# Tracked bomb disposal robot

**Who needs it and why**
- Police and army bomb disposal teams, who bring it in a van and send it in place of a person.
- It finds, lifts and carries off suspect objects in houses, stations and streets.
- It is remotely driven, runs on tracks, and has an arm with a gripper.

**Handling**
- Lift 5 kg at full reach over either end, with the jaws at least 600 mm beyond the robot's own footprint.
- Grip an object on the floor 500 mm beyond the footprint.
- Hold 5 kg beside the robot, 600 mm from its middle line.
- Grip objects up to 160 mm wide.
- Turn to an object on any side without moving the tracks.

**Driving**
- 3 km/h on the flat.
- Stairs of 180 mm rise and 280 mm going, forwards or backwards, without turning round first.
- Pass a 600 mm opening.
- 70 kg at most, for lifting by hand.

**Seeing**
- The operator has video only: the way ahead and behind, the jaws, and an overview.

**Power and safety**
- 24 V system, to suit the teams' chargers.
- Two hours' mission. Recharged overnight, within 10 hours, without being opened.
- If radio or power fails, it stops and holds, also on stairs and with the arm loaded.

**Environment and life**
- Rain, dust and mud; up to 50 °C in the sun.
- 300 hours of arm movement under load.

**Business**
- 100 robots a year.
- A premium product: reliability comes before price, but each robot must stay repairable in a team's workshop.

**Design reasoning**

## What the stairs and the outstretched arm demand

Two cases size the robot. The stairs rise at 33°, with 333 mm from nosing to nosing. The arm with 5 kg tries to tip the robot and loads every joint.

I set a mass budget of 51.7 kg. The pieces and wire add up to about 60 kg, so the drives are sized for 60: roughly 43 kg of hull and running gear, 4.1 kg of upper arm, 4.4 kg each for forearm and hand, and the rest in the turret.

## Layout choices

| Question | Options | Decision |
|---|---|---|
| Climbing | Wheels; plain tracks; one or two pairs of tracked flippers | A 200 mm wheel meets a 180 mm riser 80 mm below its edge. Plain tracks, 530 mm between axles, span 1.6 nosings and pitch at each one. One pair helps in one direction only. Two pairs give 990 mm, or 3 nosings, both ways |
| Aiming | Fixed arm; turret | A fixed arm makes the tracks skid beside the device. Turret |
| Shoulder | On the turret's axis; 219 mm off it | On the axis, the lowered 615 mm upper arm would end 155 mm past the tracks. Offset, the axes of elbow and folded wrist both lie within the tracks' length |
| Holding a joint | Planetary gears with brakes; worms | Worms lose over half the power and need brakes too, against creep, but lock at rest, so no joint drops if its brake fails. Worms |

The flippers also steady the robot. Over the front, with the jaws 1,450 mm from the hull's middle, load, hand and forearm tip it about the front axle with 5 × 1.19 + 4.4 × 1.03 + 4.4 × 0.55 = 12.9 kg m. The hull resists with 43 × 0.265 = 11.4, and turret and upper arm add about 1.5: no margin. Flippers down move the tipping line out by 226 mm, and the hull alone then gives 21 kg m.

## Torque, axis by axis

From the shoulder the grip point lies 1,574 mm away. The load needs 49 N × 1.57 m = 77 N m there, and the arm's own weight about 117.

| Axis | Needed, N m | Rated, N m | Motor and gearing |
|---|---|---|---|
| Each track | 14 on the stairs | 22 | 250 W, 19:1 planetary, 2:1 spur |
| Flipper pair | 68, lifting half the robot at 230 mm | 100 | 150 W, 113:1, worm 20:1 |
| Turret | 40 on a 15° slope | 55 | 60 W, 150:1, worm 20:1 |
| Shoulder | 194 | 240 | 150 W, 156:1, worm 28:1 |
| Elbow | 96 | 120 | 150 W, 156:1, worm 16:1 |
| Wrist | 22 | 42 | 60 W, 150:1, worm 16:1 |
| Roll | 7, for 5 kg held 150 mm off-axis | 12 | 25 W, 318:1, spur 56:32 |
| Each finger | 11, at a friction of 0.3 | 28 | 25 W for both, 318:1, worm 20:1 |

The shoulder's gearhead gives 240 / (28 × 0.44) = 19.5 N m at the joint's rating, against its own rating of 20. A full lift asks only 194 / (28 × 0.44) = 15.7 of it.

## One worm gearbox, three sizes

Six gearboxes drive flippers, turret, shoulder, elbow and wrist. Five share one worm of module 2.5; the shoulder's has module 2, for more teeth on the same 40 mm centres. The lead angle is atan(2.5/29) = 4.9°, below the 5.7° friction angle at 0.10, so the joints lock.

At the shoulder the worm's thrust is 240 / 0.028 = 8.6 kN, so tapered roller bearings carry it. The worms are case-hardened steel and the wheels aluminium bronze. The arm's gearmotors lie inside its links: a 50 mm square tube with 3 mm walls leaves 44 mm for a 42 mm gearhead.

A blow on a flipper must not overload its worm. A friction clutch with two disc springs slips at 120 N m as set, above the motor's limit of 110. After 0.55 mm of wear it still holds the rated 100, but the motor may then slip it, and its sleeves must be faced anew.

## Tracks, hull and turret

The hull is a welded box 260 mm wide with a 3 mm pan and 5 mm sides. Each track runs on two wheels and is driven by rubber lugs in the wheels' pockets; a shoe on two eye bolts tensions it. The motors lie across the hull at opposite corners, because two of 185 mm do not fit end to end in the 250 mm between the sides.

The turret turns on a sealed crossed-roller ring. An 8 mm doubler under the 5 mm deck spreads the arm's moment toward the side walls.

## Jaws and eyes

Two fingers on worm wheels close with 200 N each at the grip point. Three V-grooves in each brass jaw take pipes, rods and wires. The jaws open to 189 mm at their heels and 243 mm at their tips.

Cameras sit in nose and tail, on a folding mast, under the forearm and beside the hand. A field-strength whip stands on the hand.

The hand's camera looks straight along the hand, which puts the grip point 20° off the middle of its 90° view; tilted by 33°, it would look over 40° past that point. The forearm's lamp shines back toward the hull, and even turned round it would miss a bent hand. So a white 2 W lamp, glued to the front of the hand's camera and fed from its lamp output, lights the jaws.

## Power, stopping and cables

Two bought 25.2 V, 15 Ah packs sit inside the track loops. They are never joined in parallel; each feeds one track. Main switch, stop button and the computer's watchdog share one line. When it opens, the relays drop, the motor bridges open and the tracks' spring brakes close.

A 24-way slip ring feeds the turret and a six-way ring the gripper. Two cables run along the outside of the upper arm in clips, with loops at the joints. Most of the deck's cables run forward to its hinges, and the slip ring's leads have a loop, so that it opens by 45° while plugged in.

## Making a hundred a year

Moulds pay only for the rubber belts. Almost everything else starts from sheet, bar or tube.

| Pieces | Material | Process and what it asks |
|---|---|---|
| Hull pan, sides, deck frame | 5052 | Laser, bend, weld; inside bend radius 4 mm |
| Deck, struts, link plates | 7075 | Laser; dowel holes of shoulder and elbow plates reamed in assembly |
| Gear housings and covers, hand base and bulkhead | 6061 | Milling; rounded pocket corners |
| Arm tubes | 6061 | Sawn tube, broached bore, milled holes |
| Wheels, hub cartridges | 6061 | Turning and milling |
| Wheel hubs | 7075 | Turning, anodised |
| Worms | 16MnCr5 | Turned, case-hardened, ground |
| Worm wheels of the six gearboxes | CuAl10 bronze | Turned, teeth milled |
| Spur gears | 42CrMo4 | Hobbing |
| Tip wheels, rails, shoes | Acetal | Turning, milling |
| Tracks, flipper belts | Natural rubber, corded | Moulding |

Motors, bearings, seals, slip rings, packs, camera modules, radio and computer are bought.

## Building and opening it

Hubs and gearboxes are built on the bench. The hull takes end cameras, hubs, track motors, electronics tray and flipper drives, then packs, tracks and flippers. The deck goes on with its turret, and the arm follows link by link. The arm's joint shafts slide in by hand with retaining compound, which lets go when heated. For service the deck's screws come out, and a locking stay holds it open.

## Check against the brief

| Target | Verdict |
|---|---|
| 5 kg at full reach, 600 mm beyond the footprint | Met: 707 mm at the grip point over the rear, more over the front; flippers must be down |
| Floor, 500 mm out | Met: 574 mm at the grip point, 609 at the tips |
| 5 kg at 600 mm beside | Met on level ground: at 700 mm, the controller's limit, load and arm tip the robot about the flipper belts' edge with at most 17.9 × 0.46 = 8.2 kg m, against the hull's 43 × 0.24 = 10.3 |
| 160 mm objects | Met: 189 mm at the narrowest |
| Any side | Met: turret ±180°, with handles folded, mast raised and the arm lifted over mast and antenna |
| 3 km/h | Met: 95 rpm on an 86 mm radius gives 3.1 |
| Stairs both ways | Torque met; climbing to be tested |
| 600 mm opening | Met: 519 mm over the screws |
| 70 kg | Met at about 60 kg, but 8 over my budget |
| Video | Missed in part: driving, the jaws and work over the front are covered, but the raised mast camera looks forward, so work over the rear has no overview. A second camera, looking back, must join it on the mast; its mount, its cable's way through the deck and a sixth video input, where the computer has five, have to be worked out |
| 24 V | Met for the system; charging from the teams' chargers to be tested, once the buyer has told their voltage: each pack ends at 29.4 V, and the diode before it takes more |
| Two hours | To be tested; 756 Wh allows 378 W on average |
| Charging in 10 h, closed | To be tested; 15 Ah at 2.5 A takes 6 h plus tail-off, through the tail socket |
| Stop and hold | Missed: the tracks have brakes, but flippers, arm and jaws hold by their worms alone, which may creep, and the roll axis has no lock of its own. The brakes named below have to be worked out, then tested |
| Rain, dust, mud | To be tested |
| 50 °C | Acetal fits are sized for 55 °C; the rest to be tested |
| 300 h of arm movement | To be tested |
| Premium price | Not costed |
| 100 a year | Not shown: machining hours and suppliers' capacity have to be worked out |
| Repair in a team's workshop | Not shown: deck and joints open with hand tools and heat, but bearings need a press and reamed plates fit only their own set; spares and tools have to be listed, and repairs tried |

The trade-offs I accept, save the missing brakes; these and the second mast camera are not drawn yet, and both must be in before release:
- The shoulder's worm flanks bear an estimated 910 MPa, against 1,180 that the bronze bears for a few hundred hours. That limit is a short-life rating and needs a bench test.
- The worms lock by less than a degree, so vibration may let a joint or the jaws creep. The motors of all six gearboxes, the roll axis and the gripper must get brakes that close, like the tracks', when the stop line opens; room for them behind the motors, further slip ring ways and more current than that line's 1.5 A have to be worked out.
- At full reach the arm may not swing sideways; the robot would tip. The controller that keeps the 700 mm also allows full reach over an end only while the flippers there are down. With them raised it keeps elbow, wrist and jaws within 700 mm of the hull's middle: on level ground, load and arm then tip the robot about the axle with at most 17.9 × 0.435 = 7.8 kg m, against the hull's 11.4. On slopes and stairs the arm leans out over the lower end or side and the hull resists less; how far the arm may go there has still to be worked out.
- The belly clears the floor by 32 mm, and its screw heads by 30.
- A finger that points at the hand's camera hides the grip point from it, until the gripper rolls 20° on.
- The track and motor boards' outputs are still to be tested under load.

design.py (build123d, millimetres) builds the pieces and their assembly, and ends with product, the parts list, where each made piece names the folder of its shop programs. Its other words: bodies: what moves as one, the first standing still; joins: how the copies of a body hold; joints: a tree, each at 0 in the pose drawn; couples: gears, screws, belts and cables; followers: pushed along until they touch; order: each copy with the way it comes from, and how far; show: about six seconds of the product at work; yearly: how many are made in a year; spec: the ratings, loads, sizes and flows of such a product; drives: what moves each axis; tools: tool points with their payload; harnesses: wires and cables with their ends, holds and runs, cut to length; tolerances: datums, sizes and fits that matter, by piece. Part 1 of 5:

FILE: design.py
"""Tracked bomb disposal robot: two main tracks, two flipper pairs, a five-axis arm and a gripper."""
from collections import defaultdict, namedtuple
from contextlib import contextmanager
from itertools import combinations
from math import acos, asin, atan2, ceil, copysign, cos, degrees, hypot, pi, radians, sin, sqrt, tan

from build123d import *


def polar(radius, angle, centre=(0, 0)):
    return centre[0] + radius * cos(radians(angle)), centre[1] + radius * sin(radians(angle))


def bolt_circle(d, count, start=0, centre=(0, 0)):
    return [polar(d / 2, start + 360 * k / count, centre) for k in range(count)]


def grid(us, vs):
    return [(u, v) for u in us for v in vs]


def both(size):
    return -size, size


# ---------------------------------------------------------------- sizes

TURRET_YAW, UPPER_RISE, FORE_RISE, HAND_TILT, HAND_ROLL = 3.2, 28.3, 22.4, 10, -25
REAR_FLIPPER_RISE, MAST_RISE, GRIP_OPEN = 7.5, 16, 4
WHEEL_TURN, FLIPPER_WHEEL_TURN = {"front": 327, "rear": 0}, {"front": 183, "rear": 0}  # from a pocket at the top

# Fasteners: ISO metric coarse threads, medium clearance holes. Every thread is set with thread locker, which also seals it,
# and every metal flange on an outside wall is laid on flange sealant; neither is drawn
PITCH = {3: 0.5, 4: 0.7, 5: 0.8, 6: 1, 8: 1.25}
CLEAR = {3: 3.4, 4: 4.5, 5: 5.5, 6: 6.6, 8: 9}
LEAD_IN = 0.5
K5, N7 = 0.01, 0.02  # a bearing's journal over its bore, and its seat under its outside
SLIDE = 0.09  # a keyed gear's or a spacer's bore over its size
STANDOFF_HOLE, CLINCH_HOLE = 4.2, 5.4

# Hull
HULL_X, HULL_Y, BELLY, CREASE, RIM = 130, 325, 32, 80, 196
PAN_T, PAN_R, SIDE_T, FRAME_T, FRAME_W = 3, 4, 5, 6, 15
WALL_X, WALL_Y, FLOOR = HULL_X - SIDE_T, HULL_Y - PAN_T, BELLY + PAN_T
FOAM_T, FOAM_GAP, DECK_T = 3, 2, 5  # foam is squeezed by a third
DECK_UNDER = RIM + FOAM_GAP
DECK = DECK_UNDER + DECK_T
DECK_SCREWS = grid(both(115), (-250, -150, -95, -55, 0, 130, 240)) + [(-10, -314), (50, -314), (-40, 314), (40, 314)]
HINGE_X, HINGE_W, HINGE_T, HINGE_PITCH, HINGE_Z, HINGE_Y = 88, 58, 2, 42, 181, -301
HINGE_HOLES = [side + step for side in both(HINGE_X) for step in both(HINGE_PITCH / 2)]
STAY_DECK_SCREWS, STAY_WALL_SCREWS = grid((-100,), (-7, 13)), grid((228, 252), (176,))
LENS_Z, INFRARED_Z, NOSE_PLATE_T, CARRIER_T = 165, 128, 5, 6
NOSE_SCREWS = grid(both(27), (113, 148, 181))
MODULE_SCREWS, CHARGE_SOCKET = grid(both(13), (0,)), (-70, 140)
REST_PAD, REST_PAD_H, REST_SCREWS = (22, -296), 21, grid(both(9), (0,))

# Running gear; x is measured outward from the hull's middle
AXLE_Y, AXLE_Z, WHEEL_R, LIP_R, RIM_R, TIP_R, FLIPPER_L = 265, 100, 84, 80.5, 77, 42, 230
BELT_T, CLEAT_H, CLEAT_ROOT, CLEAT_TIP = 4, 12, 6, 3
LUG_D, LUG_TIP, POCKET_D = 13, 10, 14  # a row of drive lugs inside each belt, and the wheels' pockets
TRACK_LUG_H, TRACK_POCKET_DEPTH, BELT_LUG_H, BELT_POCKET_DEPTH = 7, 7.2, 4.5, 3.8
TRACK_LUGS, TRACK_POCKETS, BELT_LUGS, BELT_POCKETS = 83, 28, 34, 21
TRACK_X, TRACK_W, TRACK_CLEATS = 166, 62, 21
BELT_X, BELT_W, BELT_CLEATS = 222, 36, 12
FRONT_FLIPPER_DROP = degrees(asin((WHEEL_R - TIP_R) / FLIPPER_L))
WEB_T, SPOKES, SPOKE_W = 8, 10, 6
POSTS, HUB_SCREWS, CARTRIDGE_SCREWS = bolt_circle(110, 5), bolt_circle(57, 5, 36), bolt_circle(84, 6, 30)
POST_L = BELT_X - WEB_T / 2 - TRACK_X - WEB_T
# Joint shafts are ground across their flats and slide home by hand; in the arm, retaining compound fills their play and lets go when heated
HEX_BAR, HEX, HEX_SLIP, HEX_MOUTH = 17, 16.8, 16.83, 20
STRUT_X, STRUT_T, STRUT_SCREWS = 244, 10, grid((175, 189), (1.5,))
HUB_D, HUB_END, GEAR_X, HUB_BEARINGS, SEAL_X, FLANGE_T = 40, 100, 104, (122, 138), 152, 5
SEAL_LEAD_D, SEAL_LEAD_L = 43, 2.5  # a cone of 22 degrees opens the seal's lip as the hub goes in
SLEEVE_SEAL_W, TIP_THROW, TIP_SPIGOT = 6, 2, 14
TIP_SEAT = 27.9  # the acetal wheel still grips its 6001 bearings at 55 C
SLEEVE_X = TRACK_X + WEB_T - SLEEVE_SEAL_W - 7
# The tension shoe stands on two eye bolts. Let down, it gives the track 2.2 mm; tipped 11 degrees tail up, it takes 5 more than drawn.
# That is 0.45 % of the track in all, and the tail rises behind the turret's sweep, so that the cleats still pass under the base tube.
SHOE_Y, SHOE_TOP, SHOE_UNDER, SHOE_R, STUD_PITCH = 65, 207, 180, 300, 42
SHOE_W, SHOE_NOSE, SHOE_FORK, SHOE_TAIL, SHOE_FLOOR, SHOE_PIN_Z = 45, -45, 40, 142, 196, 189
SHOE_PIN_SEAT = 7.9  # the acetal shoe still grips its 8 mm pins at 55 C
EYE_D, EYE_W, EYE_BOLT_L, NUT_H = 18, 9, 80, 6.8  # eye bolts M8 to DIN 444
BLOCK_W, BLOCK_TOP, BLOCK_BAR, BLOCK_BOLTS, BLOCK_WASHER_T = 55, 148, 27, (88, 134), 1.6
BLOCK_POCKET = 28
WALL_SCREWS = grid((165,), (141, 181))
RAIL_Y, RAIL_UNDER, RAIL_T, ANGLE = 160, AXLE_Z - WHEEL_R + 4, 10, (60, 25, 3)  # the rails bear only on steps and stones
RAIL_SCREWS, ANGLE_SCREWS = grid(both(17), (-152, 0, 152)), grid((-135, -45, 45, 135), (44,))
PACK_Y, PACK_Z, PACK = -75, 114.5, (58, 182, 118)
BAY_W = PACK[0] + FOAM_GAP
PANEL, PANEL_T, PANEL_SCREWS = (190, 123), 3, grid(both(88), both(54))
PACK_SOCKET, O_RING_GROOVE = (35, -4.5), 1.6  # the O-ring round the socket is squeezed by a fifth

# Track drive
SPUR_M, GEAR_TEETH, PINION_TEETH, GEAR_FACE, PINION_FACE = 1.5, 64, 32, 10, 12
PINION_SHAFT = 11.97  # 12 f7: the keyed pinion slides on by hand, in retaining compound
SPUR_CENTRES, MOTOR_DIP = SPUR_M * (GEAR_TEETH + PINION_TEETH) / 2, 25
MOTOR_AT = polar(SPUR_CENTRES, 180 + MOTOR_DIP, (AXLE_Y, AXLE_Z))
MOTOR_POSTS, MOTOR_DOWELS, MOTOR_PLATE_T, SPACER_L = [(27, -25), (-2, 37), (-33, 17), (-27, -25)], [(-18, 32), (-34, 4)], 6, 24
TRACK_MOTOR_SCREWS, TRACK_MOTOR_L, MOTOR_PILOT, MOTOR_DOWEL_D = bolt_circle(45, 4, 45), 185, 28.04, 3

# Worm gearboxes: x is the wheel's axis, y runs along the worm to its cap, z from worm to wheel
# A case-hardened, polished worm runs in EP grease on a throated wheel of drawn aluminium bronze CuAl10Ni5Fe4: friction 0.10, 44 % efficient.
# To DIN 3996 the rated torques put 910 MPa on the flanks at the shoulder, 770 at the elbow and 590 at the flippers;
# at these speeds, and for the few hundred hours that an arm moves under load, the bronze bears 1,180.
WormSet = namedtuple("WormSet", "module worm_d teeth centres face")
# neck: the worm between thread and bearings; span: from the worm's middle to each bearing, which keeps them clear of the wheel
Gearbox = namedtuple("Gearbox", WormSet._fields + ("name", "worm", "neck", "span", "barrel", "cover_y"))
LARGE = Gearbox(name="Large", worm="Worm", module=2.5, worm_d=29, teeth=20, centres=40, face=20.3, neck=21, span=17, barrel=31.5, cover_y=-32)
SMALL = LARGE._replace(name="Small", teeth=16, centres=35, barrel=26.5)
SHOULDER = LARGE._replace(name="Shoulder", worm="Shoulder worm", module=2, worm_d=24, teeth=28, face=18, neck=18.8, span=20.5, barrel=34, cover_y=-34.5)
WORM_L, WORM_TAIL_L, WORM_NOSE_L, WORM_BACKLASH = 28, 12.5, 11, 0.1  # its thread and its two journals
TAPER_W, TAPER_SEAT = 11.75, 35 - N7
WORM_HEX, WORM_HEX_D, WORM_HEX_L, COUPLING_HEX = 13, 14.6, 8, 13.08
COUPLING_D, COUPLING_L, COUPLING_BORE, COUPLING_KEYWAY = 21, 30, 12, (4.04, 1.8)  # keyway to DIN 6885
JOURNAL, BUSH_D, BUSH_X, BUSH_FLANGE, BUSH_L = 24.95, 28, 12, 1.5, 11.5  # the bronze journals run in hard flanged bushes 25 x 28 to ISO 3547
WHEEL_END_PLAY = 0.25  # between the flanges of the two bushes
WHEEL_SHOULDER = BUSH_X - BUSH_FLANGE - WHEEL_END_PLAY / 2
CAP_D, CAP_PITCH, CAP_L = 36, 1, 9  # the bearings' cups pass the thread's core, which is bored to 35.1
BOX_X, BOX_NOSE, BOX_TAIL_L, HUB_X = 21.95, 37, 41, 31
COVER_X, COVER_LAP, SPIGOT_CHAMFER, SPIGOT_SCREWS = 19, 2.5, 1, [(-15, 0)]
SIDE_SCREWS = [(26, -16), (-8, -16), (-43.5, -16), (-43.5, 16)]  # y, and z from the worm
COVER_SCREWS = grid(both(27), (17,))
ADAPTER_T, ADAPTER_SCREWS, GEARHEAD_SCREWS = 5, grid(both(17.5), both(17.5)), bolt_circle(35, 4)
LONG_MOTOR, SHORT_MOTOR = 141, 125
# Flipper clutch: two disc springs in series press two dry linings with 8.3 kN; at a friction of 0.3 and a radius of 24 they slip at 120 N m.
# The motor's current limit lies under that, so only a blow slips them; after 0.55 mm of wear they still hold the rated 100 N m.
CLUTCH_X, CLUTCH_PLATE_T, CLUTCH_D, CLUTCH_SCREWS, CLUTCH_SLEEVE_D = 23.5, 5, 80, bolt_circle(69, 6), 8
LINING_BORE, LINING_D, LINING_T, CLUTCH_HUB_L, COLLAR_W, DOGS, DOG_SLOT = 36, 60, 2, 20, 8.5, 6, 4
SPRING_BORE, SPRING_D, SPRING_T, SPRING_FREE, SPRING_FITTED = 30.5, 60, 2.5, 4.3, 2.95
CLUTCH_DOGS, CLUTCH_STACK = CLUTCH_X + CLUTCH_PLATE_T + LINING_T - 0.2, 2 * (CLUTCH_PLATE_T + LINING_T)
CLUTCH_SLEEVE_L = CLUTCH_STACK + 2 * SPRING_FITTED
CLUTCH_END_ROOM = 0.6  # between its hub and the shaft tube, so that only the springs press the linings
FLIPPER_BOX_X, STAY_SCREWS = {"front": -70, "rear": 70}, (17, 31)
STAY_CHEEKS, STAY_UNDER, STAY_H = (9, 5), -LARGE.centres - 22, 16  # outboard and inboard
WING_SCREWS = grid((-62, -74), (STAY_UNDER + STAY_H / 2,))

# Turret
TURRET_Y, DOUBLER_T, RING_H = -95, 8, 15
TURRET_WORM_Z = DECK_UNDER - DOUBLER_T - BOX_X
RING_INNER, RING_OUTER = bolt_circle(45, 8, 22.5), bolt_circle(83, 8, 22.5)  # crossed-roller ring RU66
HEAD_X, HEAD_Y, HEAD_UNDER, HEAD_LID_T = 38, (-60, 50), DECK + RING_H, 6
TURRET_NECK, NECK_H, HEAD_PILOT, TUBE_SEAT = 66, 3, 8, 49.5  # the base tube's end is milled to its seat
HEAD_SWEEP = 124  # the head's lower corners are cut back to this, and pass the folded handles
DOUBLER = (216, 130)
DOUBLER_SCREWS = grid(both(100), (-57, -19, 19)) + grid((-60, -20, 20, 75), (-57,)) + grid((-85, -45, 0, 85), (57,))
HEAD_LID_SCREWS = grid(both(31.5), (-53, -22, 43.5))
HEAD_SIDE_SCREWS, HEAD_SOCKET_Y = grid((-38,), both(16)), 14
SHAFT_DAM = 3  # the hollow shaft stands above the head's floor, so that condensate leaves by the drain and misses the slip ring
SLIP_SCREWS = bolt_circle(35, 3, 60)

# Arm: y runs along each link from its joint, z across it
TUBE, TUBE_WALL, TUBE_STEP = 50, 3, -22
STOCK_WALL = 3.5  # each tube's bore is broached to size from this
SOCKET_M, SOCKET_HOLE, SOCKET_NUT = 16, 16.2, 3  # M16 x 1
SHOULDER_Y, SHOULDER_Z, BASE_L = -219, 293, 205
BASE_Z = SHOULDER_Z - SHOULDER.centres
UPPER_L, UPPER_CRANK, UPPER_ROOT = 615, 87, 90
UPPER_AXIS = UPPER_CRANK - SMALL.centres
FORE_L, FORE_ROOT, FORE_AXIS = 645, 50, -SMALL.centres
ROOT_L, ROOT_ROWS, PAD_T = 55, (12, 43), HUB_X - TUBE / 2
ROOT_SCREWS = grid(ROOT_ROWS, both(13))
ROOT_DOWELS, ROOT_DOWEL_D, ROOT_DOWEL_L = grid(ROOT_ROWS, (0,)), 8, 24  # they carry a link's moment into its side plates
SHOULDER_PLATE_T, LINK_PLATE_T, END_WASHER_T = 10, 6, 2
LOCK_SCREW_TURN, LOCK_SCREW_L = 30, 12  # a screw in each shoulder plate's edge bears on a flat of the shaft
UPPER_CLIPS, CRANK_CLIP, CLIP_X, CLIP_REACH, BUFFER_Y = (265, 430), 108, 18, 13, 135
BUFFER_H, BUFFER_SEAT = 2 * SMALL.centres - TUBE, 13  # the folded forearm lies on it
UPPER_SOCKET, FORE_SOCKETS, HAND_SOCKET, FORE_CLIP = (380, -8), (267, 318), 425, (38, -14)
FORE_SCREWS = grid((CLIP_X,), FORE_SOCKETS)
SHOULDER_CLIP, LOOP_CLIP, RETURN_CLIP, CLIP_BORES = (25, 24), (556, 14), (480, 0), {"right": 9, "left": 7}
CLIP_POST_L = 18
LEAD_D, GLAND_M = 2.2, 6  # the jacketed leads of encoders and lamp enter the tubes through glands
LEAD_Y, LEAD_Z, LAMP_LEAD = {"shoulder": -78, "elbow": -78, "wrist": -140}, -18, (HAND_SOCKET + 30, FORE_AXIS + 12)
DRAIN_M, DRAIN_L, DRAIN_Y = 6, 7, 9  # a breather drain at the low end of each link and in the turret's head
HEAD_DRAIN = (0, BASE_Z - TUBE_SEAT / 2 + 3.5)
SADDLE_Y, SADDLE_L, SADDLE_FLOOR, SADDLE_SCREWS = 545, 32, 8, grid(both(30.5), (8, 24))
LAMP_X, LAMP_D, LAMP_Y, LAMP_L, LAMP_GROOVES = -80, 36, 522, 66, (9.5, 13, 56.5, 60)
LAMP_RING_W, LAMP_ENTRY = 9, 21
LAMP_SCREWS = grid((LAMP_RING_W / 2, SADDLE_L - LAMP_RING_W / 2), (0,))

# Hand: z runs up the roll axis from the wrist axis
ROLL_X, CASE_X, CASE_Y, CASE_Z, CASE_WALL = 92, 35, (-95, 35), (-104, 20), 3
BULKHEAD_Z, HAND_LID_T, MOUNT_T, CROSSBAR_Z = (-80, -68), 10, 6, -85
WRIST_LOCKS = grid((-HUB_X - LINK_PLATE_T / 2, HUB_X + 10), (0,))  # a set screw in each hub bears on a flat of the shaft
CASE_ROWS = (sum(BULKHEAD_Z) / 2, CASE_Z[1] - HAND_LID_T / 2)
HAND_COVER_SCREWS, MOUNT_SCREWS = grid(both(26), CASE_ROWS), grid(both(25), CASE_ROWS)
CAMERA_ARM_SCREWS = [(-30, CASE_ROWS[0]), (-30, CASE_ROWS[1]), (5, CASE_ROWS[1])]
HAND_BASE_SCREWS = grid(both(24), (-68, -45))
ROLL_TEETH, ROLL_PINION_TEETH, ROLL_FACE, ROLL_GEAR_Z, ROLL_MOTOR_Z = 56, 32, 10, -91, -76  # module 1
HAND_MOTOR_SCREWS, HAND_MOTOR_L, HAND_FLATS = bolt_circle(26, 4, 45), 84, 5.04
ROLL_MOTOR_Y, ROLL_SEAT, ROLL_PINION_BORE = -(ROLL_TEETH + ROLL_PINION_TEETH) / 2, 52 - N7, (8.04, HAND_FLATS)
INDEX_Y, INDEX_Z = -12, 5  # a Hall switch finds the roll's zero by a magnet in the slip ring's driver
WHIP_AT, LID_GLANDS = (-18, -80), [(22, 22), (23, -19)]
ENTRY_KNEE, ENTRY_WAY, ENTRY_L = Vector(0, 0, 8), Vector(1, 0, 1).normalized(), 14  # the cable leaves the wrist at 45 degrees to its axis
HAND_CAMERA, CAMERA_ARM_L, HAND_CAMERA_DIP = (14, -52), 18, 90  # it looks straight along the hand

# Gripper: the fingers open along y
NECK_Z, GRIP_MOTOR_Z, PALM_Z, CHIN_Z, PIN_Y, PIN_Z = -132, -124, -150, (-202, -186), 24, -168
GRIP_M, GRIP_WORM_D, GRIP_WORM_L, GRIP_WORM_END, GRIP_TEETH = 1.5, 18, 22, 32, 20
GRIP_SET = WormSet(GRIP_M, GRIP_WORM_D, GRIP_TEETH, PIN_Y, 12)
GRIP_JOURNAL, GRIP_RING_L, TANG_SLOT, THRUST_Z = 11.95, 6, 9.5, CHIN_Z[1] - 3
GRIP_TOE, GRIP_TOE_END, GRIP_SHOULDERS = 7.96, -28, (THRUST_Z - PIN_Z + 5.05, PALM_Z - PIN_Z - 3.05)
CORE_T, FINGER_PLATE_T, PALM_X, CHEEK_T = GRIP_SET.face, 5, 11.3, 3
PALM_SCREWS, CHEEK_TOP, CHEEK_LOW = grid((0,), both(20.5)), grid(both(14), (-142,)), grid(both(11), (-194,))
FINGER_L, GRIP_POINT, DOWEL_PITCH = 198, 140, 17
JAW_GROOVES = [(18, 32, 11), (46, 18, 6), (64, 12, 4)]  # V-grooves for pipes, rods and wires: place on the jaw, width, depth
FINGER_DOWELS = grid((0,), both(DOWEL_PITCH / 2))
FINGER_TIMING = 90 / GRIP_TEETH  # a quarter of a tooth: one wheel is turned over, so that both fingers stand alike
CORE_SCREWS, TIP_SCREWS = [(29, -32), (37, -88)], [(31, -108), (24, -121)]

# Cameras
CAMERA_W, CAMERA_FRONT, CAMERA_BACK_T = 60, 10, 4
CASES = {"Short": (56, 28), "Long": (90, 14)}  # length, and the mounting screw behind the front
CAMERA_SCREWS, CAMERA_GLAND, CAMERA_DRIER = grid(both(25.5), both(25.5)), (-10, 8), (13, -10)
HOOD_SCREWS = [(3, 37), (-7, 14)]  # they close the threads for a sun hood
JAW_LAMP = (22.5, 0)  # on the front of the hand's camera; on the mast's, a screw closes the hole for its lead

# Deck fittings
HANDLE_X, HANDLE_Y, HANDLE_L, HANDLE_H, HANDLE_D, HANDLE_R, HANDLE_TOE = 114, 3, 122, 64, 10, 15, 28
HANDLE_Z, HANDLE_BLOCK_Y, HANDLE_BLOCK_H, HANDLE_SCREWS = DECK + 15, 36, 24, grid(both(9), (7,))
HANDLE_BORE, HANDLE_FOLD, DETENT_Y = 10.2, 87, -2.5  # ball plungers hold it upright or folded, against 15 N at the grip
DETENT_BALL, DETENT_STROKE, DIMPLE_D, DIMPLE_DEPTH, PLUNGER_NOSE, PLUNGER_L = 4.5, 1.5, 3.6, 1, 5.6, 16
DETENT_R = HANDLE_D / 2 + sqrt(DETENT_BALL ** 2 - DIMPLE_D ** 2) / 2
BRACKET_X, BRACKET_T, BRACKET_SCREWS = 120, 8, (100, 185, 275)
ANTENNA_AT, ANTENNA_Z, ANTENNA_ARM_SCREWS, EARTH_SCREW = (174, 348), 282, [(348, 274), (342, 260)], (151, 260)
MAST_AT, MAST_L, MAST_BAR, COLLAR_L, COLLAR_FLOOR = (-95, 296, 256), 165, 20, 40, 12
MAST_LEDGE = -MAST_BAR / 2 * tan(radians(45 - MAST_RISE / 2))  # its edge stops the bar, lowered and upright
MAST_FORK, MAST_PIN_D, MAST_PIN_R, MAST_PIN_OUT = 20, 6.1, 18, 50  # a pin locks the bar, lowered and upright
MAST_GAP = MAST_BAR + 0.5  # room for the bar stock's tolerance and four coats of paint
MAST_FOOT_SCREWS = grid(both(15), (-22, 2))
SWITCH_AT, STOP_AT, DECK_GLANDS = (5, 255), (60, 255), [(97, 292), (-45, 245)]

# Electronics
TRAY, TRAY_T, TRAY_Z, TRAY_MOUNTS = (210, 320), 2, FLOOR + 12, grid(both(95), (-70, 0)) + grid((0,), both(150))
BOARD_T, BOARD_Z = 1.6, TRAY_Z + 8
MOTOR_BOARD, POWER_BOARD, HAND_BOARD, UNIT = (96, 70), (176, 80), (52, 70), (90, 70)
MOTOR_BOARDS = {"tracks": (55, 46), "flippers": (-55, 46), "turret": (55, 121), "arm": (-55, 121)}
POWER_AT, COMPUTER_AT, RADIO_AT, UNIT_H, HAND_BOARD_Z = (0, -38), (-56, -121), (56, -121), 24, -29
UNIT_PORTS = [(x, y) for y in (18, -18) for x in (24, 8, -8, -24)]
WALL_TIES = [(-140, 140), (-15, 140), (125, 150), (50, 168)]  # on the right wall; the left one's are turned round
DECK_TIE_X, DECK_TIES = 75, (190, 0, -190)  # the deck's cables run forward under it, and leave it near its hinges
MOTOR_BOARD_PLUGS = {"J1": (0, 28.5), "J2": (-19, 28), "J3": (19, 28), "J4": (-27, -29), "J5": (27, -29), "J6": (-7, -29), "J7": (7, -29)}
TRACK_BOARD_PLUGS = {**MOTOR_BOARD_PLUGS, "J1": (-42, 15), "J8": (42, 15)}
POWER_BOARD_PLUGS = {"J1": (80, -6), "J2": (-80, -6), "J3": (-70, 33), "J4": (22, 33), "J5": (45, 33), "J6": (68, 33), "J14": (-47, 33),
                     "J7": (-8, -15), "J8": (8, -15), "J9": (-7, -35), "J10": (40, -35), "J11": (0, 35), "J12": (-24, 35), "J13": (-26, 23)}
HAND_BOARD_PLUGS = {"J1": (-7, -29), "J2": (12, -29), "J3": (-17, -21), "J4": (-1, -21), "J5": (21.5, -21), "J6": (12.5, -21)}

# Bearings: bore, outside, width, outside of the inner ring
BEARINGS = {"6001": (12, 28, 8, 17.1), "6805": (25, 37, 7, 28.8), "6808": (40, 52, 7, 44.5),
            "6908": (40, 62, 12, 48), "30202": (15, 35, TAPER_W, 24)}

X, Y, Z = Vector(1, 0, 0), Vector(0, 1, 0), Vector(0, 0, 1)
AXES = {"x": X, "y": Y, "z": Z}
CUT = Mode.SUBTRACT


# ---------------------------------------------------------------- sketches and features

def point(axis, level, spot):
    """A sketch's (u, v) in space: (y, z) across x, (x, z) across y, (x, y) across z."""
    u, v = spot
    return Vector(*{"x": (level, u, v), "y": (u, level, v), "z": (u, v, level)}[axis])


def moved(spots, du=0, dv=0):
    return [(u + du, v + dv) for u, v in spots]


def corner_holes(size):
    return grid(both(size[0] / 2 - 4.5), both(size[1] / 2 - 4.5))


def rounded_path(corners, closed=True):
    """Lines through corners (u, v), with an arc at each corner (u, v, radius)."""
    spots, marks = [Vector(*c[:2]) for c in corners], []
    for k, (corner, here) in enumerate(zip(corners, spots)):
        if len(corner) == 2:
            marks.append([here])
            continue
        back, on = (spots[k - 1] - here).normalized(), (spots[(k + 1) % len(spots)] - here).normalized()
        half, r = acos(back.dot(on)) / 2, corner[2]
        marks.append([here + back * (r / tan(half)), here + (back + on).normalized() * (r / sin(half) - r), here + on * (r / tan(half))])
    edges = []
    for k, mark in enumerate(marks):
        if len(mark) == 3:
            edges.append(Edge.make_three_point_arc(*mark))
        following = marks[(k + 1) % len(marks)][0]
        if (closed or k + 1 < len(marks)) and (following - mark[-1]).length > 1e-6:
            edges.append(Edge.make_line(mark[-1], following))
    return Wire(edges)


def outline(*corners):
    return Face(rounded_path(corners))


def oblong(us, vs, r=0):
    return outline(*[(us[i], vs[j], r) if r else (us[i], vs[j]) for i, j in ((0, 0), (1, 0), (1, 1), (0, 1))])


def centred(size, centre=(0, 0), r=0):
    return oblong(*[(c - s / 2, c + s / 2) for s, c in zip(size, centre)], r)


def disc(d, centre=(0, 0)):
    return Face(Wire.make_circle(d / 2, Plane((*centre, 0))))


def hexagon(flats, start=0):
    return outline(*bolt_circle(flats / cos(pi / 6), 6, start))


def wrapped(*circles):
    """The outline that a band takes round circles (u, v, radius), listed anticlockwise."""
    pairs = list(zip(circles, circles[1:] + circles[:1]))
    normals = [degrees(atan2(b[1] - a[1], b[0] - a[0]) - acos((a[2] - b[2]) / hypot(b[0] - a[0], b[1] - a[1]))) for a, b in pairs]
    edges = []
    for k, (a, b) in enumerate(pairs):
        start, sweep = normals[k - 1], (normals[k] - normals[k - 1]) % 360
        edges.append(Edge.make_three_point_arc(*[polar(a[2], start + sweep * f, a) for f in (0, 0.5, 1)]))
        edges.append(Edge.make_line(polar(a[2], normals[k], a), polar(b[2], normals[k], b)))
    return Face(Wire(edges))


def pad(sketches, axis, start, end, mode=Mode.ADD):
    """Extrudes one sketch or several along an axis, from one level to another."""
    across = point(axis, 0, (1, 0))
    plane = Plane(AXES[axis] * start, across, across.cross(point(axis, 0, (0, 1))))
    faces = sketches if isinstance(sketches, list) else [sketches]
    extrude([plane * face for face in faces], amount=end - start, dir=AXES[axis], mode=mode)


def section(corners):
    return Plane.XZ * outline(*[(d / 2, *rest) for d, *rest in corners])


def turned(*corners, mode=Mode.ADD):
    """Revolves a profile of (diameter, z) about z."""
    revolve(section(corners), Axis.Z, mode=mode)


def ring(bore, d, start, end, edge=0):
    """A plain ring or rod, with chamfers of that size outside."""
    rim = [(d - 2 * edge, start), (d, start + edge), (d, end - edge), (d - 2 * edge, end)] if edge else [(d, start), (d, end)]
    turned((bore, start), *rim, (bore, end))


def facing(side, level, spot=(0, 0)):
    """A place on the face that looks toward side ("+x", "-z", ...), with its z out of that face."""
    way = AXES[side[1]] * (1 if side[0] == "+" else -1)
    return Plane(point(side[1], level, spot), point(side[1], 0, (1, 0)), way).location


def sink(side, level, spots, *steps):
    """Cuts a hole of (diameter, depth) steps at each spot of a face."""
    corners = [(0, 0), *[(d, -depth) for d, depth in steps]]
    cutter = Solid.revolve(section(corners + [(0, -steps[-1][1])] * bool(steps[-1][0])), 360, Axis.Z)
    with Locations(*[facing(side, level, spot) for spot in spots]):
        add(cutter, mode=CUT)


def drilled(side, level, spots, d, depth):
    sink(side, level, spots, (d, 0), (d, depth))


def countersunk(side, level, spots, m, depth):
    mouth = 2.24 * m + 0.04
    sink(side, level, spots, (mouth, 0), (CLEAR[m], (mouth - CLEAR[m]) / 2), (CLEAR[m], depth))


def tapped(side, level, spots, m, reach):
    """Blind threads for screws that reach so far in, with the tap drill's hole below them."""
    core, thread = round(m - PITCH[m] + 0.01, 1), ceil(2 * (reach + 1.5 * PITCH[m]) - 0.2) / 2
    depth = thread + 2 * PITCH[m]
    sink(side, level, spots, (m, 0), (m, thread), (core, thread), (core, depth), (0, depth + 0.3 * core))


def drill_point(d, depth):
    """What a twist drill takes out of a curved face at z = 0, so deep at its lips."""
    return Solid.revolve(section([(0, 1), (d, 1), (d, -depth), (0, -depth - 0.3 * d)]), 360, Axis.Z)


def seat(side, level, d, depth, spot=(0, 0)):
    """A bored seat with a lead-in."""
    sink(side, level, [spot], (d + 2 * LEAD_IN, 0), (d, LEAD_IN), (d, depth))


def hex_bore(flats, axis, start, end, turn=0):
    """A broached hexagon with a lead-in at both ends."""
    pad(hexagon(flats, turn), axis, start, end, CUT)
    for side, level in ((f"-{axis}", start), (f"+{axis}", end)):
        sink(side, level, [(0, 0)], (HEX_MOUTH, 0), (HEX_MOUTH - 4, 2))


def hex_bar(start, end):
    """A joint shaft with a lead-in at both ends."""
    pad(hexagon(HEX), "z", start, end)
    turned((0, start), (15, start), (HEX_MOUTH, start + 1), (HEX_MOUTH, end - 1), (15, end), (0, end), mode=Mode.INTERSECT)


def gear_outline(module, teeth, backlash):
    """Involute teeth of 20 degrees, the first one on +x."""
    pitch, angle = module * teeth / 2, radians(20)
    base, tip, root = pitch * cos(angle), pitch + module, pitch - 1.25 * module

    def half(r):
        roll = acos(min(base / r, 1))
        return degrees((pi * module / 2 - backlash) / (2 * pitch) + tan(angle) - angle - tan(roll) + roll)

    foot = max(base, root + 0.3 * module)
    flank = [(r, half(r)) for r in (foot, (foot + tip) / 2, tip)]
    fillet_top, fillet_end = (root + 0.3 * module, half(foot)), (root, half(foot) + degrees(0.2 * module / root))
    edges = []
    for k in range(teeth):
        mid = 360 * k / teeth
        for hand in (-1, 1):
            low = [polar(r, mid + hand * a) for r, a in (fillet_end, fillet_top, flank[0])]
            edges += [Edge.make_line(a, b) for a, b in zip(low, low[1:]) if a != b]
            edges.append(Edge.make_three_point_arc(*[polar(r, mid + hand * a) for r, a in flank]))
        edges.append(Edge.make_three_point_arc(*[polar(tip, mid + f * half(tip)) for f in (-1, 0, 1)]))
        edges.append(Edge.make_line(polar(root, mid + fillet_end[1]), polar(root, mid + 360 / teeth - fillet_end[1])))
    return Face(Wire(edges))


def wheel_d(mesh):
    return 2 * (mesh.centres + mesh.module) - mesh.worm_d


def gap_flank(mesh, z, hand, share):
    """Where the worm's thread touches a flank of the tooth gap on +x, at that level and share of the flank's height."""
    pitch, tip, slope = mesh.module * mesh.teeth / 2, mesh.worm_d / 2 + mesh.module, tan(radians(20))
    reach = (1 - share) * sqrt(tip ** 2 - z ** 2) + share * (mesh.centres - wheel_d(mesh) / 2)
    x, r = mesh.centres - reach, hypot(reach, z)
    half = (pi * mesh.module - worm_root(mesh.module) + WORM_BACKLASH) / 2 - (r - tip + 2.25 * mesh.module) * slope
    thread = hand * half + mesh.module / 2 * atan2(z, reach)
    y = (pitch - x) / (hand * slope * reach / r + mesh.module / 2 * z / r ** 2)
    return Vector(x, y, z).rotate(Axis.Z, degrees((thread - y) / pitch))


def gap_edges(mesh, z):
    """Flank, round root and flank of that gap at one level; the root follows the worm's tip."""
    low, high = [[gap_flank(mesh, z, hand, k / 4) for k in range(5)] for hand in (-1, 1)]
    root = mesh.centres - sqrt((mesh.worm_d / 2 + 1.25 * mesh.module) ** 2 - z ** 2)
    middle = Vector(root, (low[0].Y + high[0].Y) / 2, z)
    return [Edge.make_spline(low[::-1]), Edge.make_three_point_arc(low[0], middle, high[0]), Edge.make_spline(high)]


def wheel_rim(mesh):
    ring(0, wheel_d(mesh), -mesh.face / 2, mesh.face / 2)


def worm_wheel(blank, mesh):
    """Cuts a blank's teeth about z, one of them on +x: the gaps are throated to the right-handed worm, which bears along lines."""
    sections = [gap_edges(mesh, (mesh.face / 2 + 0.1) * k / 3) for k in range(-3, 4)]
    gap = Solid.make_loft([Wire([*edges, Edge.make_line(edges[-1] @ 1, edges[0] @ 0)]) for edges in sections])
    with BuildPart() as wheel:
        add(blank)
        with PolarLocations(0, mesh.teeth, 180 / mesh.teeth):
            add(gap, mode=CUT, clean=False)
    return wheel.part


def worm_root(module):
    """The width of a worm's groove at its bottom."""
    return round(pi * module / 2 - 2.5 * module * tan(radians(20)), 1)


def worm_blank(module, worm_d, length, neck):
    """The profile of a worm's threaded length, chamfered to the root at both ends."""
    root = worm_d - 2.5 * module - 0.2
    half = [(worm_d + 2 * module, length / 2 - 2.25 * module), (root, length / 2 + 0.1)] + [(neck, length / 2 + 0.1)] * (neck != root)
    return [(d, -z) for d, z in half[::-1]] + half


def worm_groove(module, worm_d, turns):
    """Cuts a right-handed groove with flanks of 20 degrees; it passes +x at z = 0."""
    lead, root, top, narrow = pi * module, worm_d / 2 - 1.25 * module, worm_d / 2 + 1.25 * module, worm_root(module) / 2
    wide = narrow + (top - root) * tan(radians(20))
    groove = Plane.XZ * outline((root, -narrow), (top, -wide), (top, wide), (root, narrow))
    one_turn = Solid.sweep(groove, Wire([Edge.make_helix(lead, lead, worm_d / 2)]), is_frenet=True)
    for k in range(-turns, turns + 1):
        add(Pos(0, 0, (k - 0.375) * lead) * Rot(0, 0, -135) * one_turn, mode=CUT, clean=False)


def keyway(bore, width, depth, start, end):
    pad(oblong((0, bore / 2 + depth), both(width / 2)), "z", start, end, CUT)


def key_outline(width, start, end):
    return wrapped((0, start + width / 2, width / 2), (0, end - width / 2, width / 2))


# ---------------------------------------------------------------- hull

def pan_corners(inset):
    """The hull's side view from nose to tail, so far inside its skin."""
    ease, r, chamfer = inset * tan(pi / 8), PAN_R + PAN_T - inset, CREASE - BELLY
    half = [(HULL_Y - chamfer - ease, BELLY + inset, r), (HULL_Y - inset, CREASE + ease, r), (HULL_Y - inset, RIM)]
    return [(-y, *rest) for y, *rest in half[::-1]] + half


def end_wall_holes(end):
    """(diameter, spots) of the holes in the nose or the tail."""
    stay = [(FLIPPER_BOX_X[end], AXLE_Z + z) for z in STAY_SCREWS]
    own = (CLINCH_HOLE, grid(HINGE_HOLES, (HINGE_Z,))) if end == "front" else (SOCKET_HOLE, [CHARGE_SOCKET])
    return [(CLEAR[4], NOSE_SCREWS), (CLEAR[5], stay), (20, [(0, LENS_Z)]), (8, [(0, INFRARED_Z)]), own]


def make_hull_pan():
    with BuildPart() as pan:
        pad(outline(*pan_corners(0), *pan_corners(PAN_T)[::-1]), "x", -HULL_X, HULL_X)
        for end, side, level in (("front", "-y", -HULL_Y), ("rear", "+y", HULL_Y)):
            for d, spots in end_wall_holes(end):
                drilled(side, level, spots, d, PAN_T)
        drilled("-z", BELLY, TRAY_MOUNTS, CLEAR[4], PAN_T)
    return pan.part


def hull_side(hand):
    """A side wall, with its outer face at x = 0; hand is 1 on the right and -1 on the left."""
    side = "+x" if hand > 0 else "-x"
    with BuildPart() as wall:
        pad(outline(*pan_corners(PAN_T)), "x", 0, -hand * SIDE_T)
        for y in both(AXLE_Y):
            drilled(side, 0, [(y, AXLE_Z)], 72, SIDE_T)
            drilled(side, 0, [(y + v, AXLE_Z + u) for u, v in CARTRIDGE_SCREWS], 4, SIDE_T)
        drilled(side, 0, moved(PANEL_SCREWS, PACK_Y, PACK_Z) + ANGLE_SCREWS, 4, SIDE_T)
        drilled(side, 0, grid((SHOE_Y,), BLOCK_BOLTS), 6, SIDE_T)
        drilled(side, 0, moved([PACK_SOCKET], PACK_Y, PACK_Z), 26.4, SIDE_T)
        wing = [(AXLE_Y + y, AXLE_Z - z) for y, z in WING_SCREWS]
        countersunk(side, 0, [(hand * y, z) for y, z in moved(MOTOR_POSTS, *MOTOR_AT) + wing], 5, SIDE_T)
        drilled(side, 0, [(hand * y, z) for y, z in moved(MOTOR_DOWELS, *MOTOR_AT)], MOTOR_DOWEL_D, SIDE_T)
        if hand < 0:
            countersunk(side, 0, STAY_WALL_SCREWS, 4, SIDE_T)
        else:
            drilled(side, 0, WALL_SCREWS, 4, SIDE_T)
    return wall.part


def make_right_side():
    return hull_side(1)


def make_left_side():
    return hull_side(-1)


def hatch(inset):
    return oblong(both(WALL_X - inset), both(WALL_Y - inset), 8)


def make_deck_frame():
    with BuildPart() as frame:
        pad(oblong(both(WALL_X), both(WALL_Y)), "z", 0, FRAME_T)
        pad(hatch(FRAME_W), "z", 0, FRAME_T, CUT)
        drilled("+z", FRAME_T, DECK_SCREWS, 4, FRAME_T)
    return frame.part


def make_deck_gasket():  # a spacer in each hole sets the squeeze
    with BuildPart() as gasket:
        pad(oblong(both(HULL_X), both(HULL_Y), 2), "z", 0, FOAM_T)
        pad(hatch(FRAME_W + 2), "z", 0, FOAM_T, CUT)
        drilled("+z", FOAM_T, DECK_SCREWS, 8.2, FOAM_T)
    return gasket.part


def turret_box_screws():
    """The turret gearbox's side screws, seen from above, about the turret's axis."""
    return [(LARGE.centres - z, -y) for y, z in SIDE_SCREWS[:3]]


def handle_blocks(hand):
    """The places of a handle's two blocks, each with its bore toward a toe."""
    return [Pos(hand * HANDLE_X, HANDLE_Y, DECK) * Rot(0, 0, turn) * Pos(0, -HANDLE_BLOCK_Y) for turn in (0, 180)]


def handle_screws(hand):
    return [tuple((block * Pos(*spot)).position)[:2] for block in handle_blocks(hand) for spot in HANDLE_SCREWS]


def under_deck_screws():
    """Screws from below: antenna bracket, rest pad and mast foot."""
    return grid((BRACKET_X + BRACKET_T / 2,), BRACKET_SCREWS) + moved(REST_SCREWS, *REST_PAD) + moved(MAST_FOOT_SCREWS, *MAST_AT[:2])


def make_deck():
    with BuildPart() as deck:
        pad(oblong(both(HULL_X), both(HULL_Y), 2), "z", 0, DECK_T)
        drilled("+z", DECK_T, DECK_SCREWS + moved(RING_OUTER, 0, TURRET_Y), CLEAR[4], DECK_T)
        drilled("+z", DECK_T, grid(HINGE_HOLES, (HINGE_Y,)) + handle_screws(1) + handle_screws(-1), 4, DECK_T)
        drilled("+z", DECK_T, [(0, TURRET_Y)], 68, DECK_T)
        drilled("+z", DECK_T, moved(turret_box_screws(), 0, TURRET_Y), 5, DECK_T)
        countersunk("+z", DECK_T, moved(DOUBLER_SCREWS, 0, TURRET_Y) + STAY_DECK_SCREWS, 4, DECK_T)
        countersunk("-z", 0, under_deck_screws(), 4, DECK_T)
        drilled("+z", DECK_T, [SWITCH_AT, STOP_AT], 16, DECK_T)  # M16 x 1
        drilled("+z", DECK_T, DECK_GLANDS, 8, DECK_T)
    return deck.part


def make_nose_plate():
    with BuildPart() as plate:
        pad(oblong(both(36), (103, 191), 3), "z", 0, NOSE_PLATE_T)
        pad([centred((30, 32), (0, LENS_Z), 3), centred((42, 28), (0, INFRARED_Z), 3)], "z", 0, NOSE_PLATE_T, CUT)
        drilled("+z", NOSE_PLATE_T, NOSE_SCREWS, CLEAR[4], NOSE_PLATE_T)
    return plate.part


def make_nose_window():
    with BuildPart() as window:
        pad(centred((29.4, 31.4), r=3), "z", 0, 3)
    return window.part


def make_camera_carrier():
    with BuildPart() as carrier:
        pad(oblong(both(34), (106, 187), 3), "z", 0, CARRIER_T)
        drilled("+z", CARRIER_T, NOSE_SCREWS, 4, CARRIER_T)
        drilled("+z", CARRIER_T, moved(MODULE_SCREWS, 0, LENS_Z), 3, CARRIER_T)
        drilled("+z", CARRIER_T, [(0, LENS_Z)], 15, CARRIER_T)
        pad(centred((30, 30), (0, INFRARED_Z + 3), 5), "z", 0, CARRIER_T, CUT)
    return carrier.part


def make_rest_pad():
    with BuildPart() as rest:
        pad(outline((-17, 0), (17, 0), (17, REST_PAD_H - 2), (11, REST_PAD_H), (-11, REST_PAD_H), (-17, REST_PAD_H - 2)), "y", -8, 8)
        tapped("-z", 0, REST_SCREWS, 4, 11)
    return rest.part


# ---------------------------------------------------------------- running gear

def make_hub_cartridge():  # seats for two 6908 bearings and a 45 x 62 x 7 lip seal
    start, end, land = HUB_BEARINGS[0], SEAL_X + 7, (HUB_BEARINGS[0] + 12, HUB_BEARINGS[1])
    bore = 62 - N7
    with BuildPart() as cartridge:
        turned((63, start), (70.8, start), (71.8, start + LEAD_IN), (71.8, HULL_X), (95, HULL_X), (95, HULL_X + FLANGE_T),
               (69, HULL_X + FLANGE_T), (69, end), (63, end), (bore, end - LEAD_IN), (bore, land[1]), (56, land[1]), (56, land[0]),
               (bore, land[0]), (bore, start + LEAD_IN))
        drilled("+z", HULL_X + FLANGE_T, CARTRIDGE_SCREWS, CLEAR[4], FLANGE_T)
    return cartridge.part


def make_wheel_hub():
    d, shoulder, end = HUB_D + K5, HUB_BEARINGS[1] + 12, TRACK_X + WEB_T
    with BuildPart() as hub:
        turned((28, HUB_END), (d - 1, HUB_END), (d, HUB_END + LEAD_IN),
               (d, GEAR_X - 1.85), (37.5, GEAR_X - 1.85), (37.5, GEAR_X), (d, GEAR_X),  # groove to DIN 471
               (d, shoulder), (SEAL_LEAD_D, shoulder), (45, shoulder + SEAL_LEAD_L),
               (45, TRACK_X - 6), (68, TRACK_X - 6), (68, TRACK_X), (44.95, TRACK_X),
               (44.95, end - LEAD_IN), (43.95, end), (38, end), (37 - N7, end - LEAD_IN), (37 - N7, SLEEVE_X), (33, SLEEVE_X),
               (33, HUB_BEARINGS[0] + 4), (28, HUB_BEARINGS[0] + 4))
        drilled("+z", TRACK_X, HUB_SCREWS, 5, 6)
        pad(key_outline(6, GEAR_X + 1, GEAR_X + 17), "x", HUB_D / 2 - 3.5, HUB_D, CUT)  # keyseat to DIN 6885
    return hub.part


def make_hub_spacer():  # stands in for the gear on an idling hub
    with BuildPart() as spacer:
        ring(HUB_D + SLIDE, 46, 0, HUB_BEARINGS[0] - GEAR_X, LEAD_IN)
    return spacer.part


def make_track_gear():
    width = HUB_BEARINGS[0] - GEAR_X
    with BuildPart() as gear:
        pad(gear_outline(SPUR_M, GEAR_TEETH, 0.1), "z", 0, GEAR_FACE)
        pad(disc(47.5), "z", GEAR_FACE, width)
        seat("+z", width, HUB_D + SLIDE, width)
        keyway(HUB_D, 6.04, 2.6, 0, width)
        drilled("-z", 0, bolt_circle(67, 9, 30), 17, GEAR_FACE)
    return gear.part


def make_track_pinion():
    with BuildPart() as pinion:
        pad(gear_outline(SPUR_M, PINION_TEETH, 0.1), "z", 0, PINION_FACE)
        seat("-z", 0, 12, PINION_FACE)
        keyway(12, 4.04, 1.8, 0, PINION_FACE)
        drilled("-z", 0, bolt_circle(29, 6, 30), 8, PINION_FACE)
    return pinion.part

def make_motor_bracket():  # pilots the motor, stands dowelled round the pinion, and leads the motor's heat into the wall
    top = MOTOR_PLATE_T + SPACER_L
    with BuildPart() as bracket:
        pad(outline((35, -32, 8), (35, 22, 20), (2, 47, 8), (-39, 29, 12), (-39, -32, 12)), "z", 0, top)
        pad([disc(58), disc(108, polar(SPUR_CENTRES, MOTOR_DIP))], "z", MOTOR_PLATE_T, top, CUT)
        seat("-z", 0, MOTOR_PILOT, MOTOR_PLATE_T)
        countersunk("+z", MOTOR_PLATE_T, TRACK_MOTOR_SCREWS, 5, MOTOR_PLATE_T)
        tapped("+z", top, MOTOR_POSTS, 5, 11)
        drilled("+z", top, MOTOR_DOWELS, MOTOR_DOWEL_D, top)
    return bracket.part


def tube_spacer(bore, d, length):
    with BuildPart() as spacer:
        ring(bore, d, 0, length)
    return spacer.part


def make_slip_ring_post():
    return tube_spacer(6, 10, SPACER_L)


def make_short_shaft_tube():  # from a flipper's sleeve to the encoder's collar, cut to suit the welded hull
    return tube_spacer(20, 22, SLEEVE_X + FLIPPER_BOX_X["front"] - HUB_X)


def make_long_shaft_tube():  # from the other sleeve to the clutch hub, cut likewise
    return tube_spacer(20, 22, SLEEVE_X - FLIPPER_BOX_X["front"] - CLUTCH_X - CLUTCH_STACK - CLUTCH_HUB_L - CLUTCH_END_ROOM)


def grooved_rim(r, width):
    """A tip wheel's tread from one side to the other, with the groove for the belt's lugs."""
    half, depth = width / 2, BELT_LUG_H + 0.8
    floor = LUG_D / 2 - (LUG_D - LUG_TIP) / 2 * depth / BELT_LUG_H
    side = [(2 * (r - depth), floor), (2 * r, LUG_D / 2), (2 * r, half - 1), (2 * r - 2, half)]
    return [(d, -z) for d, z in side[::-1]] + side


def spoke_window(inner, outer, count, spoke, r):
    """The opening between the spoke on +x and the next one."""
    step = 360 / count
    lean = [degrees(asin(spoke / 2 / radius)) for radius in (inner, outer)]
    return [(*polar(inner, lean[0]), r), (*polar(outer, lean[1]), r), (*polar(outer + 0.5, step / 2), outer * 0.6),
            (*polar(outer, step - lean[1]), r), (*polar(inner, step - lean[0]), r)]


def spoked_wheel(width, web, bore, nave, pockets, pocket, band, hub_screws=()):
    """band: the rim's underside below the pockets, inboard of the web."""
    with BuildPart() as wheel:
        under = [(2 * RIM_R, 9), (2 * LIP_R, 12.5), (2 * LIP_R, width / 2), (2 * WHEEL_R - 2, width / 2), (2 * WHEEL_R, width / 2 - 1)]
        turned((bore + 1, web), *band, *[(d, -z) for d, z in under],
               *under[::-1], (2 * RIM_R, web + WEB_T), (bore, web + WEB_T), (bore, web + LEAD_IN))
        with PolarLocations(WHEEL_R, pockets):
            add(pocket, rotation=(0, 90, 0), mode=CUT)
        window = outline(*spoke_window(nave, RIM_R - 2.6, SPOKES, SPOKE_W, 4.5))
        pad([Rot(0, 0, 360 * k / SPOKES) * window for k in range(SPOKES)], "z", web, web + WEB_T, CUT)
        pad([Rot(0, 0, 72 * k) * outline((40, 0), (55, -7, 10), (70, 0), (55, 7, 10)) for k in range(5)], "z", web, web + WEB_T)
        drilled("+z", web + WEB_T, POSTS + list(hub_screws), CLEAR[5], WEB_T)
    return wheel.part


def make_main_wheel():
    pocket, band = Solid.make_cylinder(POCKET_D / 2, TRACK_POCKET_DEPTH + 1, Plane.XY.offset(-TRACK_POCKET_DEPTH)), 2 * RIM_R - 2
    return spoked_wheel(TRACK_W - 2, 0, 45, 38, TRACK_POCKETS, pocket, [(band, 0), (band, -7.5)], HUB_SCREWS)


def make_flipper_wheel():
    return spoked_wheel(BELT_W - 2, -WEB_T / 2, 30, 25, BELT_POCKETS, drill_point(POCKET_D, BELT_POCKET_DEPTH), [(2 * RIM_R - 4, -WEB_T / 2)])


def post(d, length, m, reach):
    with BuildPart() as rod:
        ring(0, d, 0, length, LEAD_IN)
        tapped("+z", length, [(0, 0)], m, reach)
        tapped("-z", 0, [(0, 0)], m, reach)
    return rod.part


def make_wheel_post():
    return post(12, POST_L, 5, 8)


def belt(circles, width, cleats, phase, lugs, lug_h, first_lug):
    """A cleated belt about x, as it lies on its wheels. The lugs' pitch holds along the cords, from that angle on the first wheel."""
    def layer(out):
        return wrapped(*[(y, z, r + out) for y, z, r in circles])

    def stations(line, count, start):
        for k in range(count):
            here, along = line.position_at((start + k / count) % 1), line.tangent_at((start + k / count) % 1)
            yield here, along, along.cross(Z) * copysign(1, along.cross(Z).dot(here - line.center()))

    cords, bars = layer(BELT_T / 2).outer_wire(), []
    for here, along, out in stations(layer(BELT_T).outer_wire(), cleats, phase / cleats):
        spots = [here + along * (s * w / 2) + out * h for s, w, h in
                 ((-1, CLEAT_ROOT, -1), (1, CLEAT_ROOT, -1), (1, CLEAT_TIP, CLEAT_H), (-1, CLEAT_TIP, CLEAT_H))]
        bars.append(outline(*[(p.X, p.Y) for p in spots]))
    start = cords.param_at_point(polar(circles[0][2] + BELT_T / 2, first_lug, circles[0]))
    lug = Pos(0, 0, BELT_T / 2 - 0.1) * Solid.make_cone(LUG_D / 2, LUG_TIP / 2, lug_h + 0.1)
    with BuildPart() as band:
        pad([layer(BELT_T)] + bars, "x", -width / 2, width / 2)
        pad(layer(0), "x", -width / 2, width / 2, CUT)
        with Locations(*[Plane.YZ.location * Plane(here, Z, -out).location for here, _, out in stations(cords, lugs, start)]):
            add(lug)
    return band.part


def track_circles():
    return [(AXLE_Y, AXLE_Z, WHEEL_R), (SHOE_Y, SHOE_TOP - SHOE_R, SHOE_R), (-AXLE_Y, AXLE_Z, WHEEL_R)]


def make_main_track():
    return belt(track_circles(), TRACK_W, TRACK_CLEATS, 0.75, TRACK_LUGS, TRACK_LUG_H, 90 % (360 / TRACK_POCKETS))


def make_flipper_belt():
    circles = [(0, 0, WHEEL_R), (FLIPPER_L, 0, TIP_R)]
    return belt(circles, BELT_W, BELT_CLEATS, 0.55, BELT_LUGS, BELT_LUG_H, 90 - REAR_FLIPPER_RISE + 6 * 360 / BELT_POCKETS)


def make_flipper_shaft():  # faced to suit hull and struts, flush with these, so that its end screws load no bearing
    return hex_shaft(2 * (STRUT_X + STRUT_T), sunk=0)


def make_flipper_sleeve():  # hard anodised, for the hub's lip seal runs on it
    d = 25 + K5
    with BuildPart() as sleeve:
        turned((0, SLEEVE_X), (d - 1, SLEEVE_X), (d, SLEEVE_X + LEAD_IN), (d, SLEEVE_X + 7), (27, SLEEVE_X + 7), (28, SLEEVE_X + 8),
               (28, STRUT_X), (21, STRUT_X), (21, SLEEVE_X + 30), (0, SLEEVE_X + 30))
        hex_bore(HEX_SLIP, "z", SLEEVE_X, SLEEVE_X + 30)
    return sleeve.part


def make_flipper_strut():
    with BuildPart() as strut:
        pad(outline((-18, -16, 6), (FLIPPER_L + 16, TIP_THROW - 13, 6), (FLIPPER_L + 16, TIP_THROW + 13, 6), (-18, 16, 6)), "x", 0, STRUT_T)
        pad(hexagon(HEX_SLIP, 30), "x", 0, STRUT_T, CUT)
        seat("-x", 0, TIP_SPIGOT, STRUT_T, (FLIPPER_L, TIP_THROW))
        drilled("-x", 0, STRUT_SCREWS, 4, STRUT_T)
    return strut.part


def make_tip_axle():  # its spigot takes the blows; turned by its flats, the spigot's throw tensions the belt
    half, d, face = BELT_W / 2 - 1, 12 + K5, STRUT_X - BELT_X
    end = face + STRUT_T - 0.5
    with BuildPart() as axle:
        turned((0, -half), (d - 1, -half), (d, LEAD_IN - half), (d, half), (16, half), (16, half + 1), (24, half + 1), (24, face), (0, face))
        pad([oblong(both(13), (s * 11, s * 13)) for s in (-1, 1)], "z", half + 2, face, CUT)
        pad(disc(TIP_SPIGOT - 0.04, (TIP_THROW, 0)), "z", face, end)
        chamfer(axle.edges().group_by(Axis.Z)[-1], LEAD_IN)
        tapped("+z", end, [(TIP_THROW, 0)], 6, 13.5)
        tapped("-z", -half, [(0, 0)], 6, 9)
    return axle.part


def make_tip_washer():
    with BuildPart() as washer:
        ring(CLEAR[6], 16, 0, END_WASHER_T)
    return washer.part


def make_tip_wheel():
    half = BELT_W / 2 - 1
    bore = [(29, half), (TIP_SEAT, half - LEAD_IN), (TIP_SEAT, half - 8), (22, half - 8)]
    with BuildPart() as wheel:
        turned(*grooved_rim(TIP_R, 2 * half), *bore, *[(d, -z) for d, z in bore[::-1]])
        window = outline(*spoke_window(20.5, 33.5, 6, 5, 4.5))
        pad([Rot(0, 0, 60 * k) * window for k in range(6)], "z", -half, half, CUT)
    return wheel.part
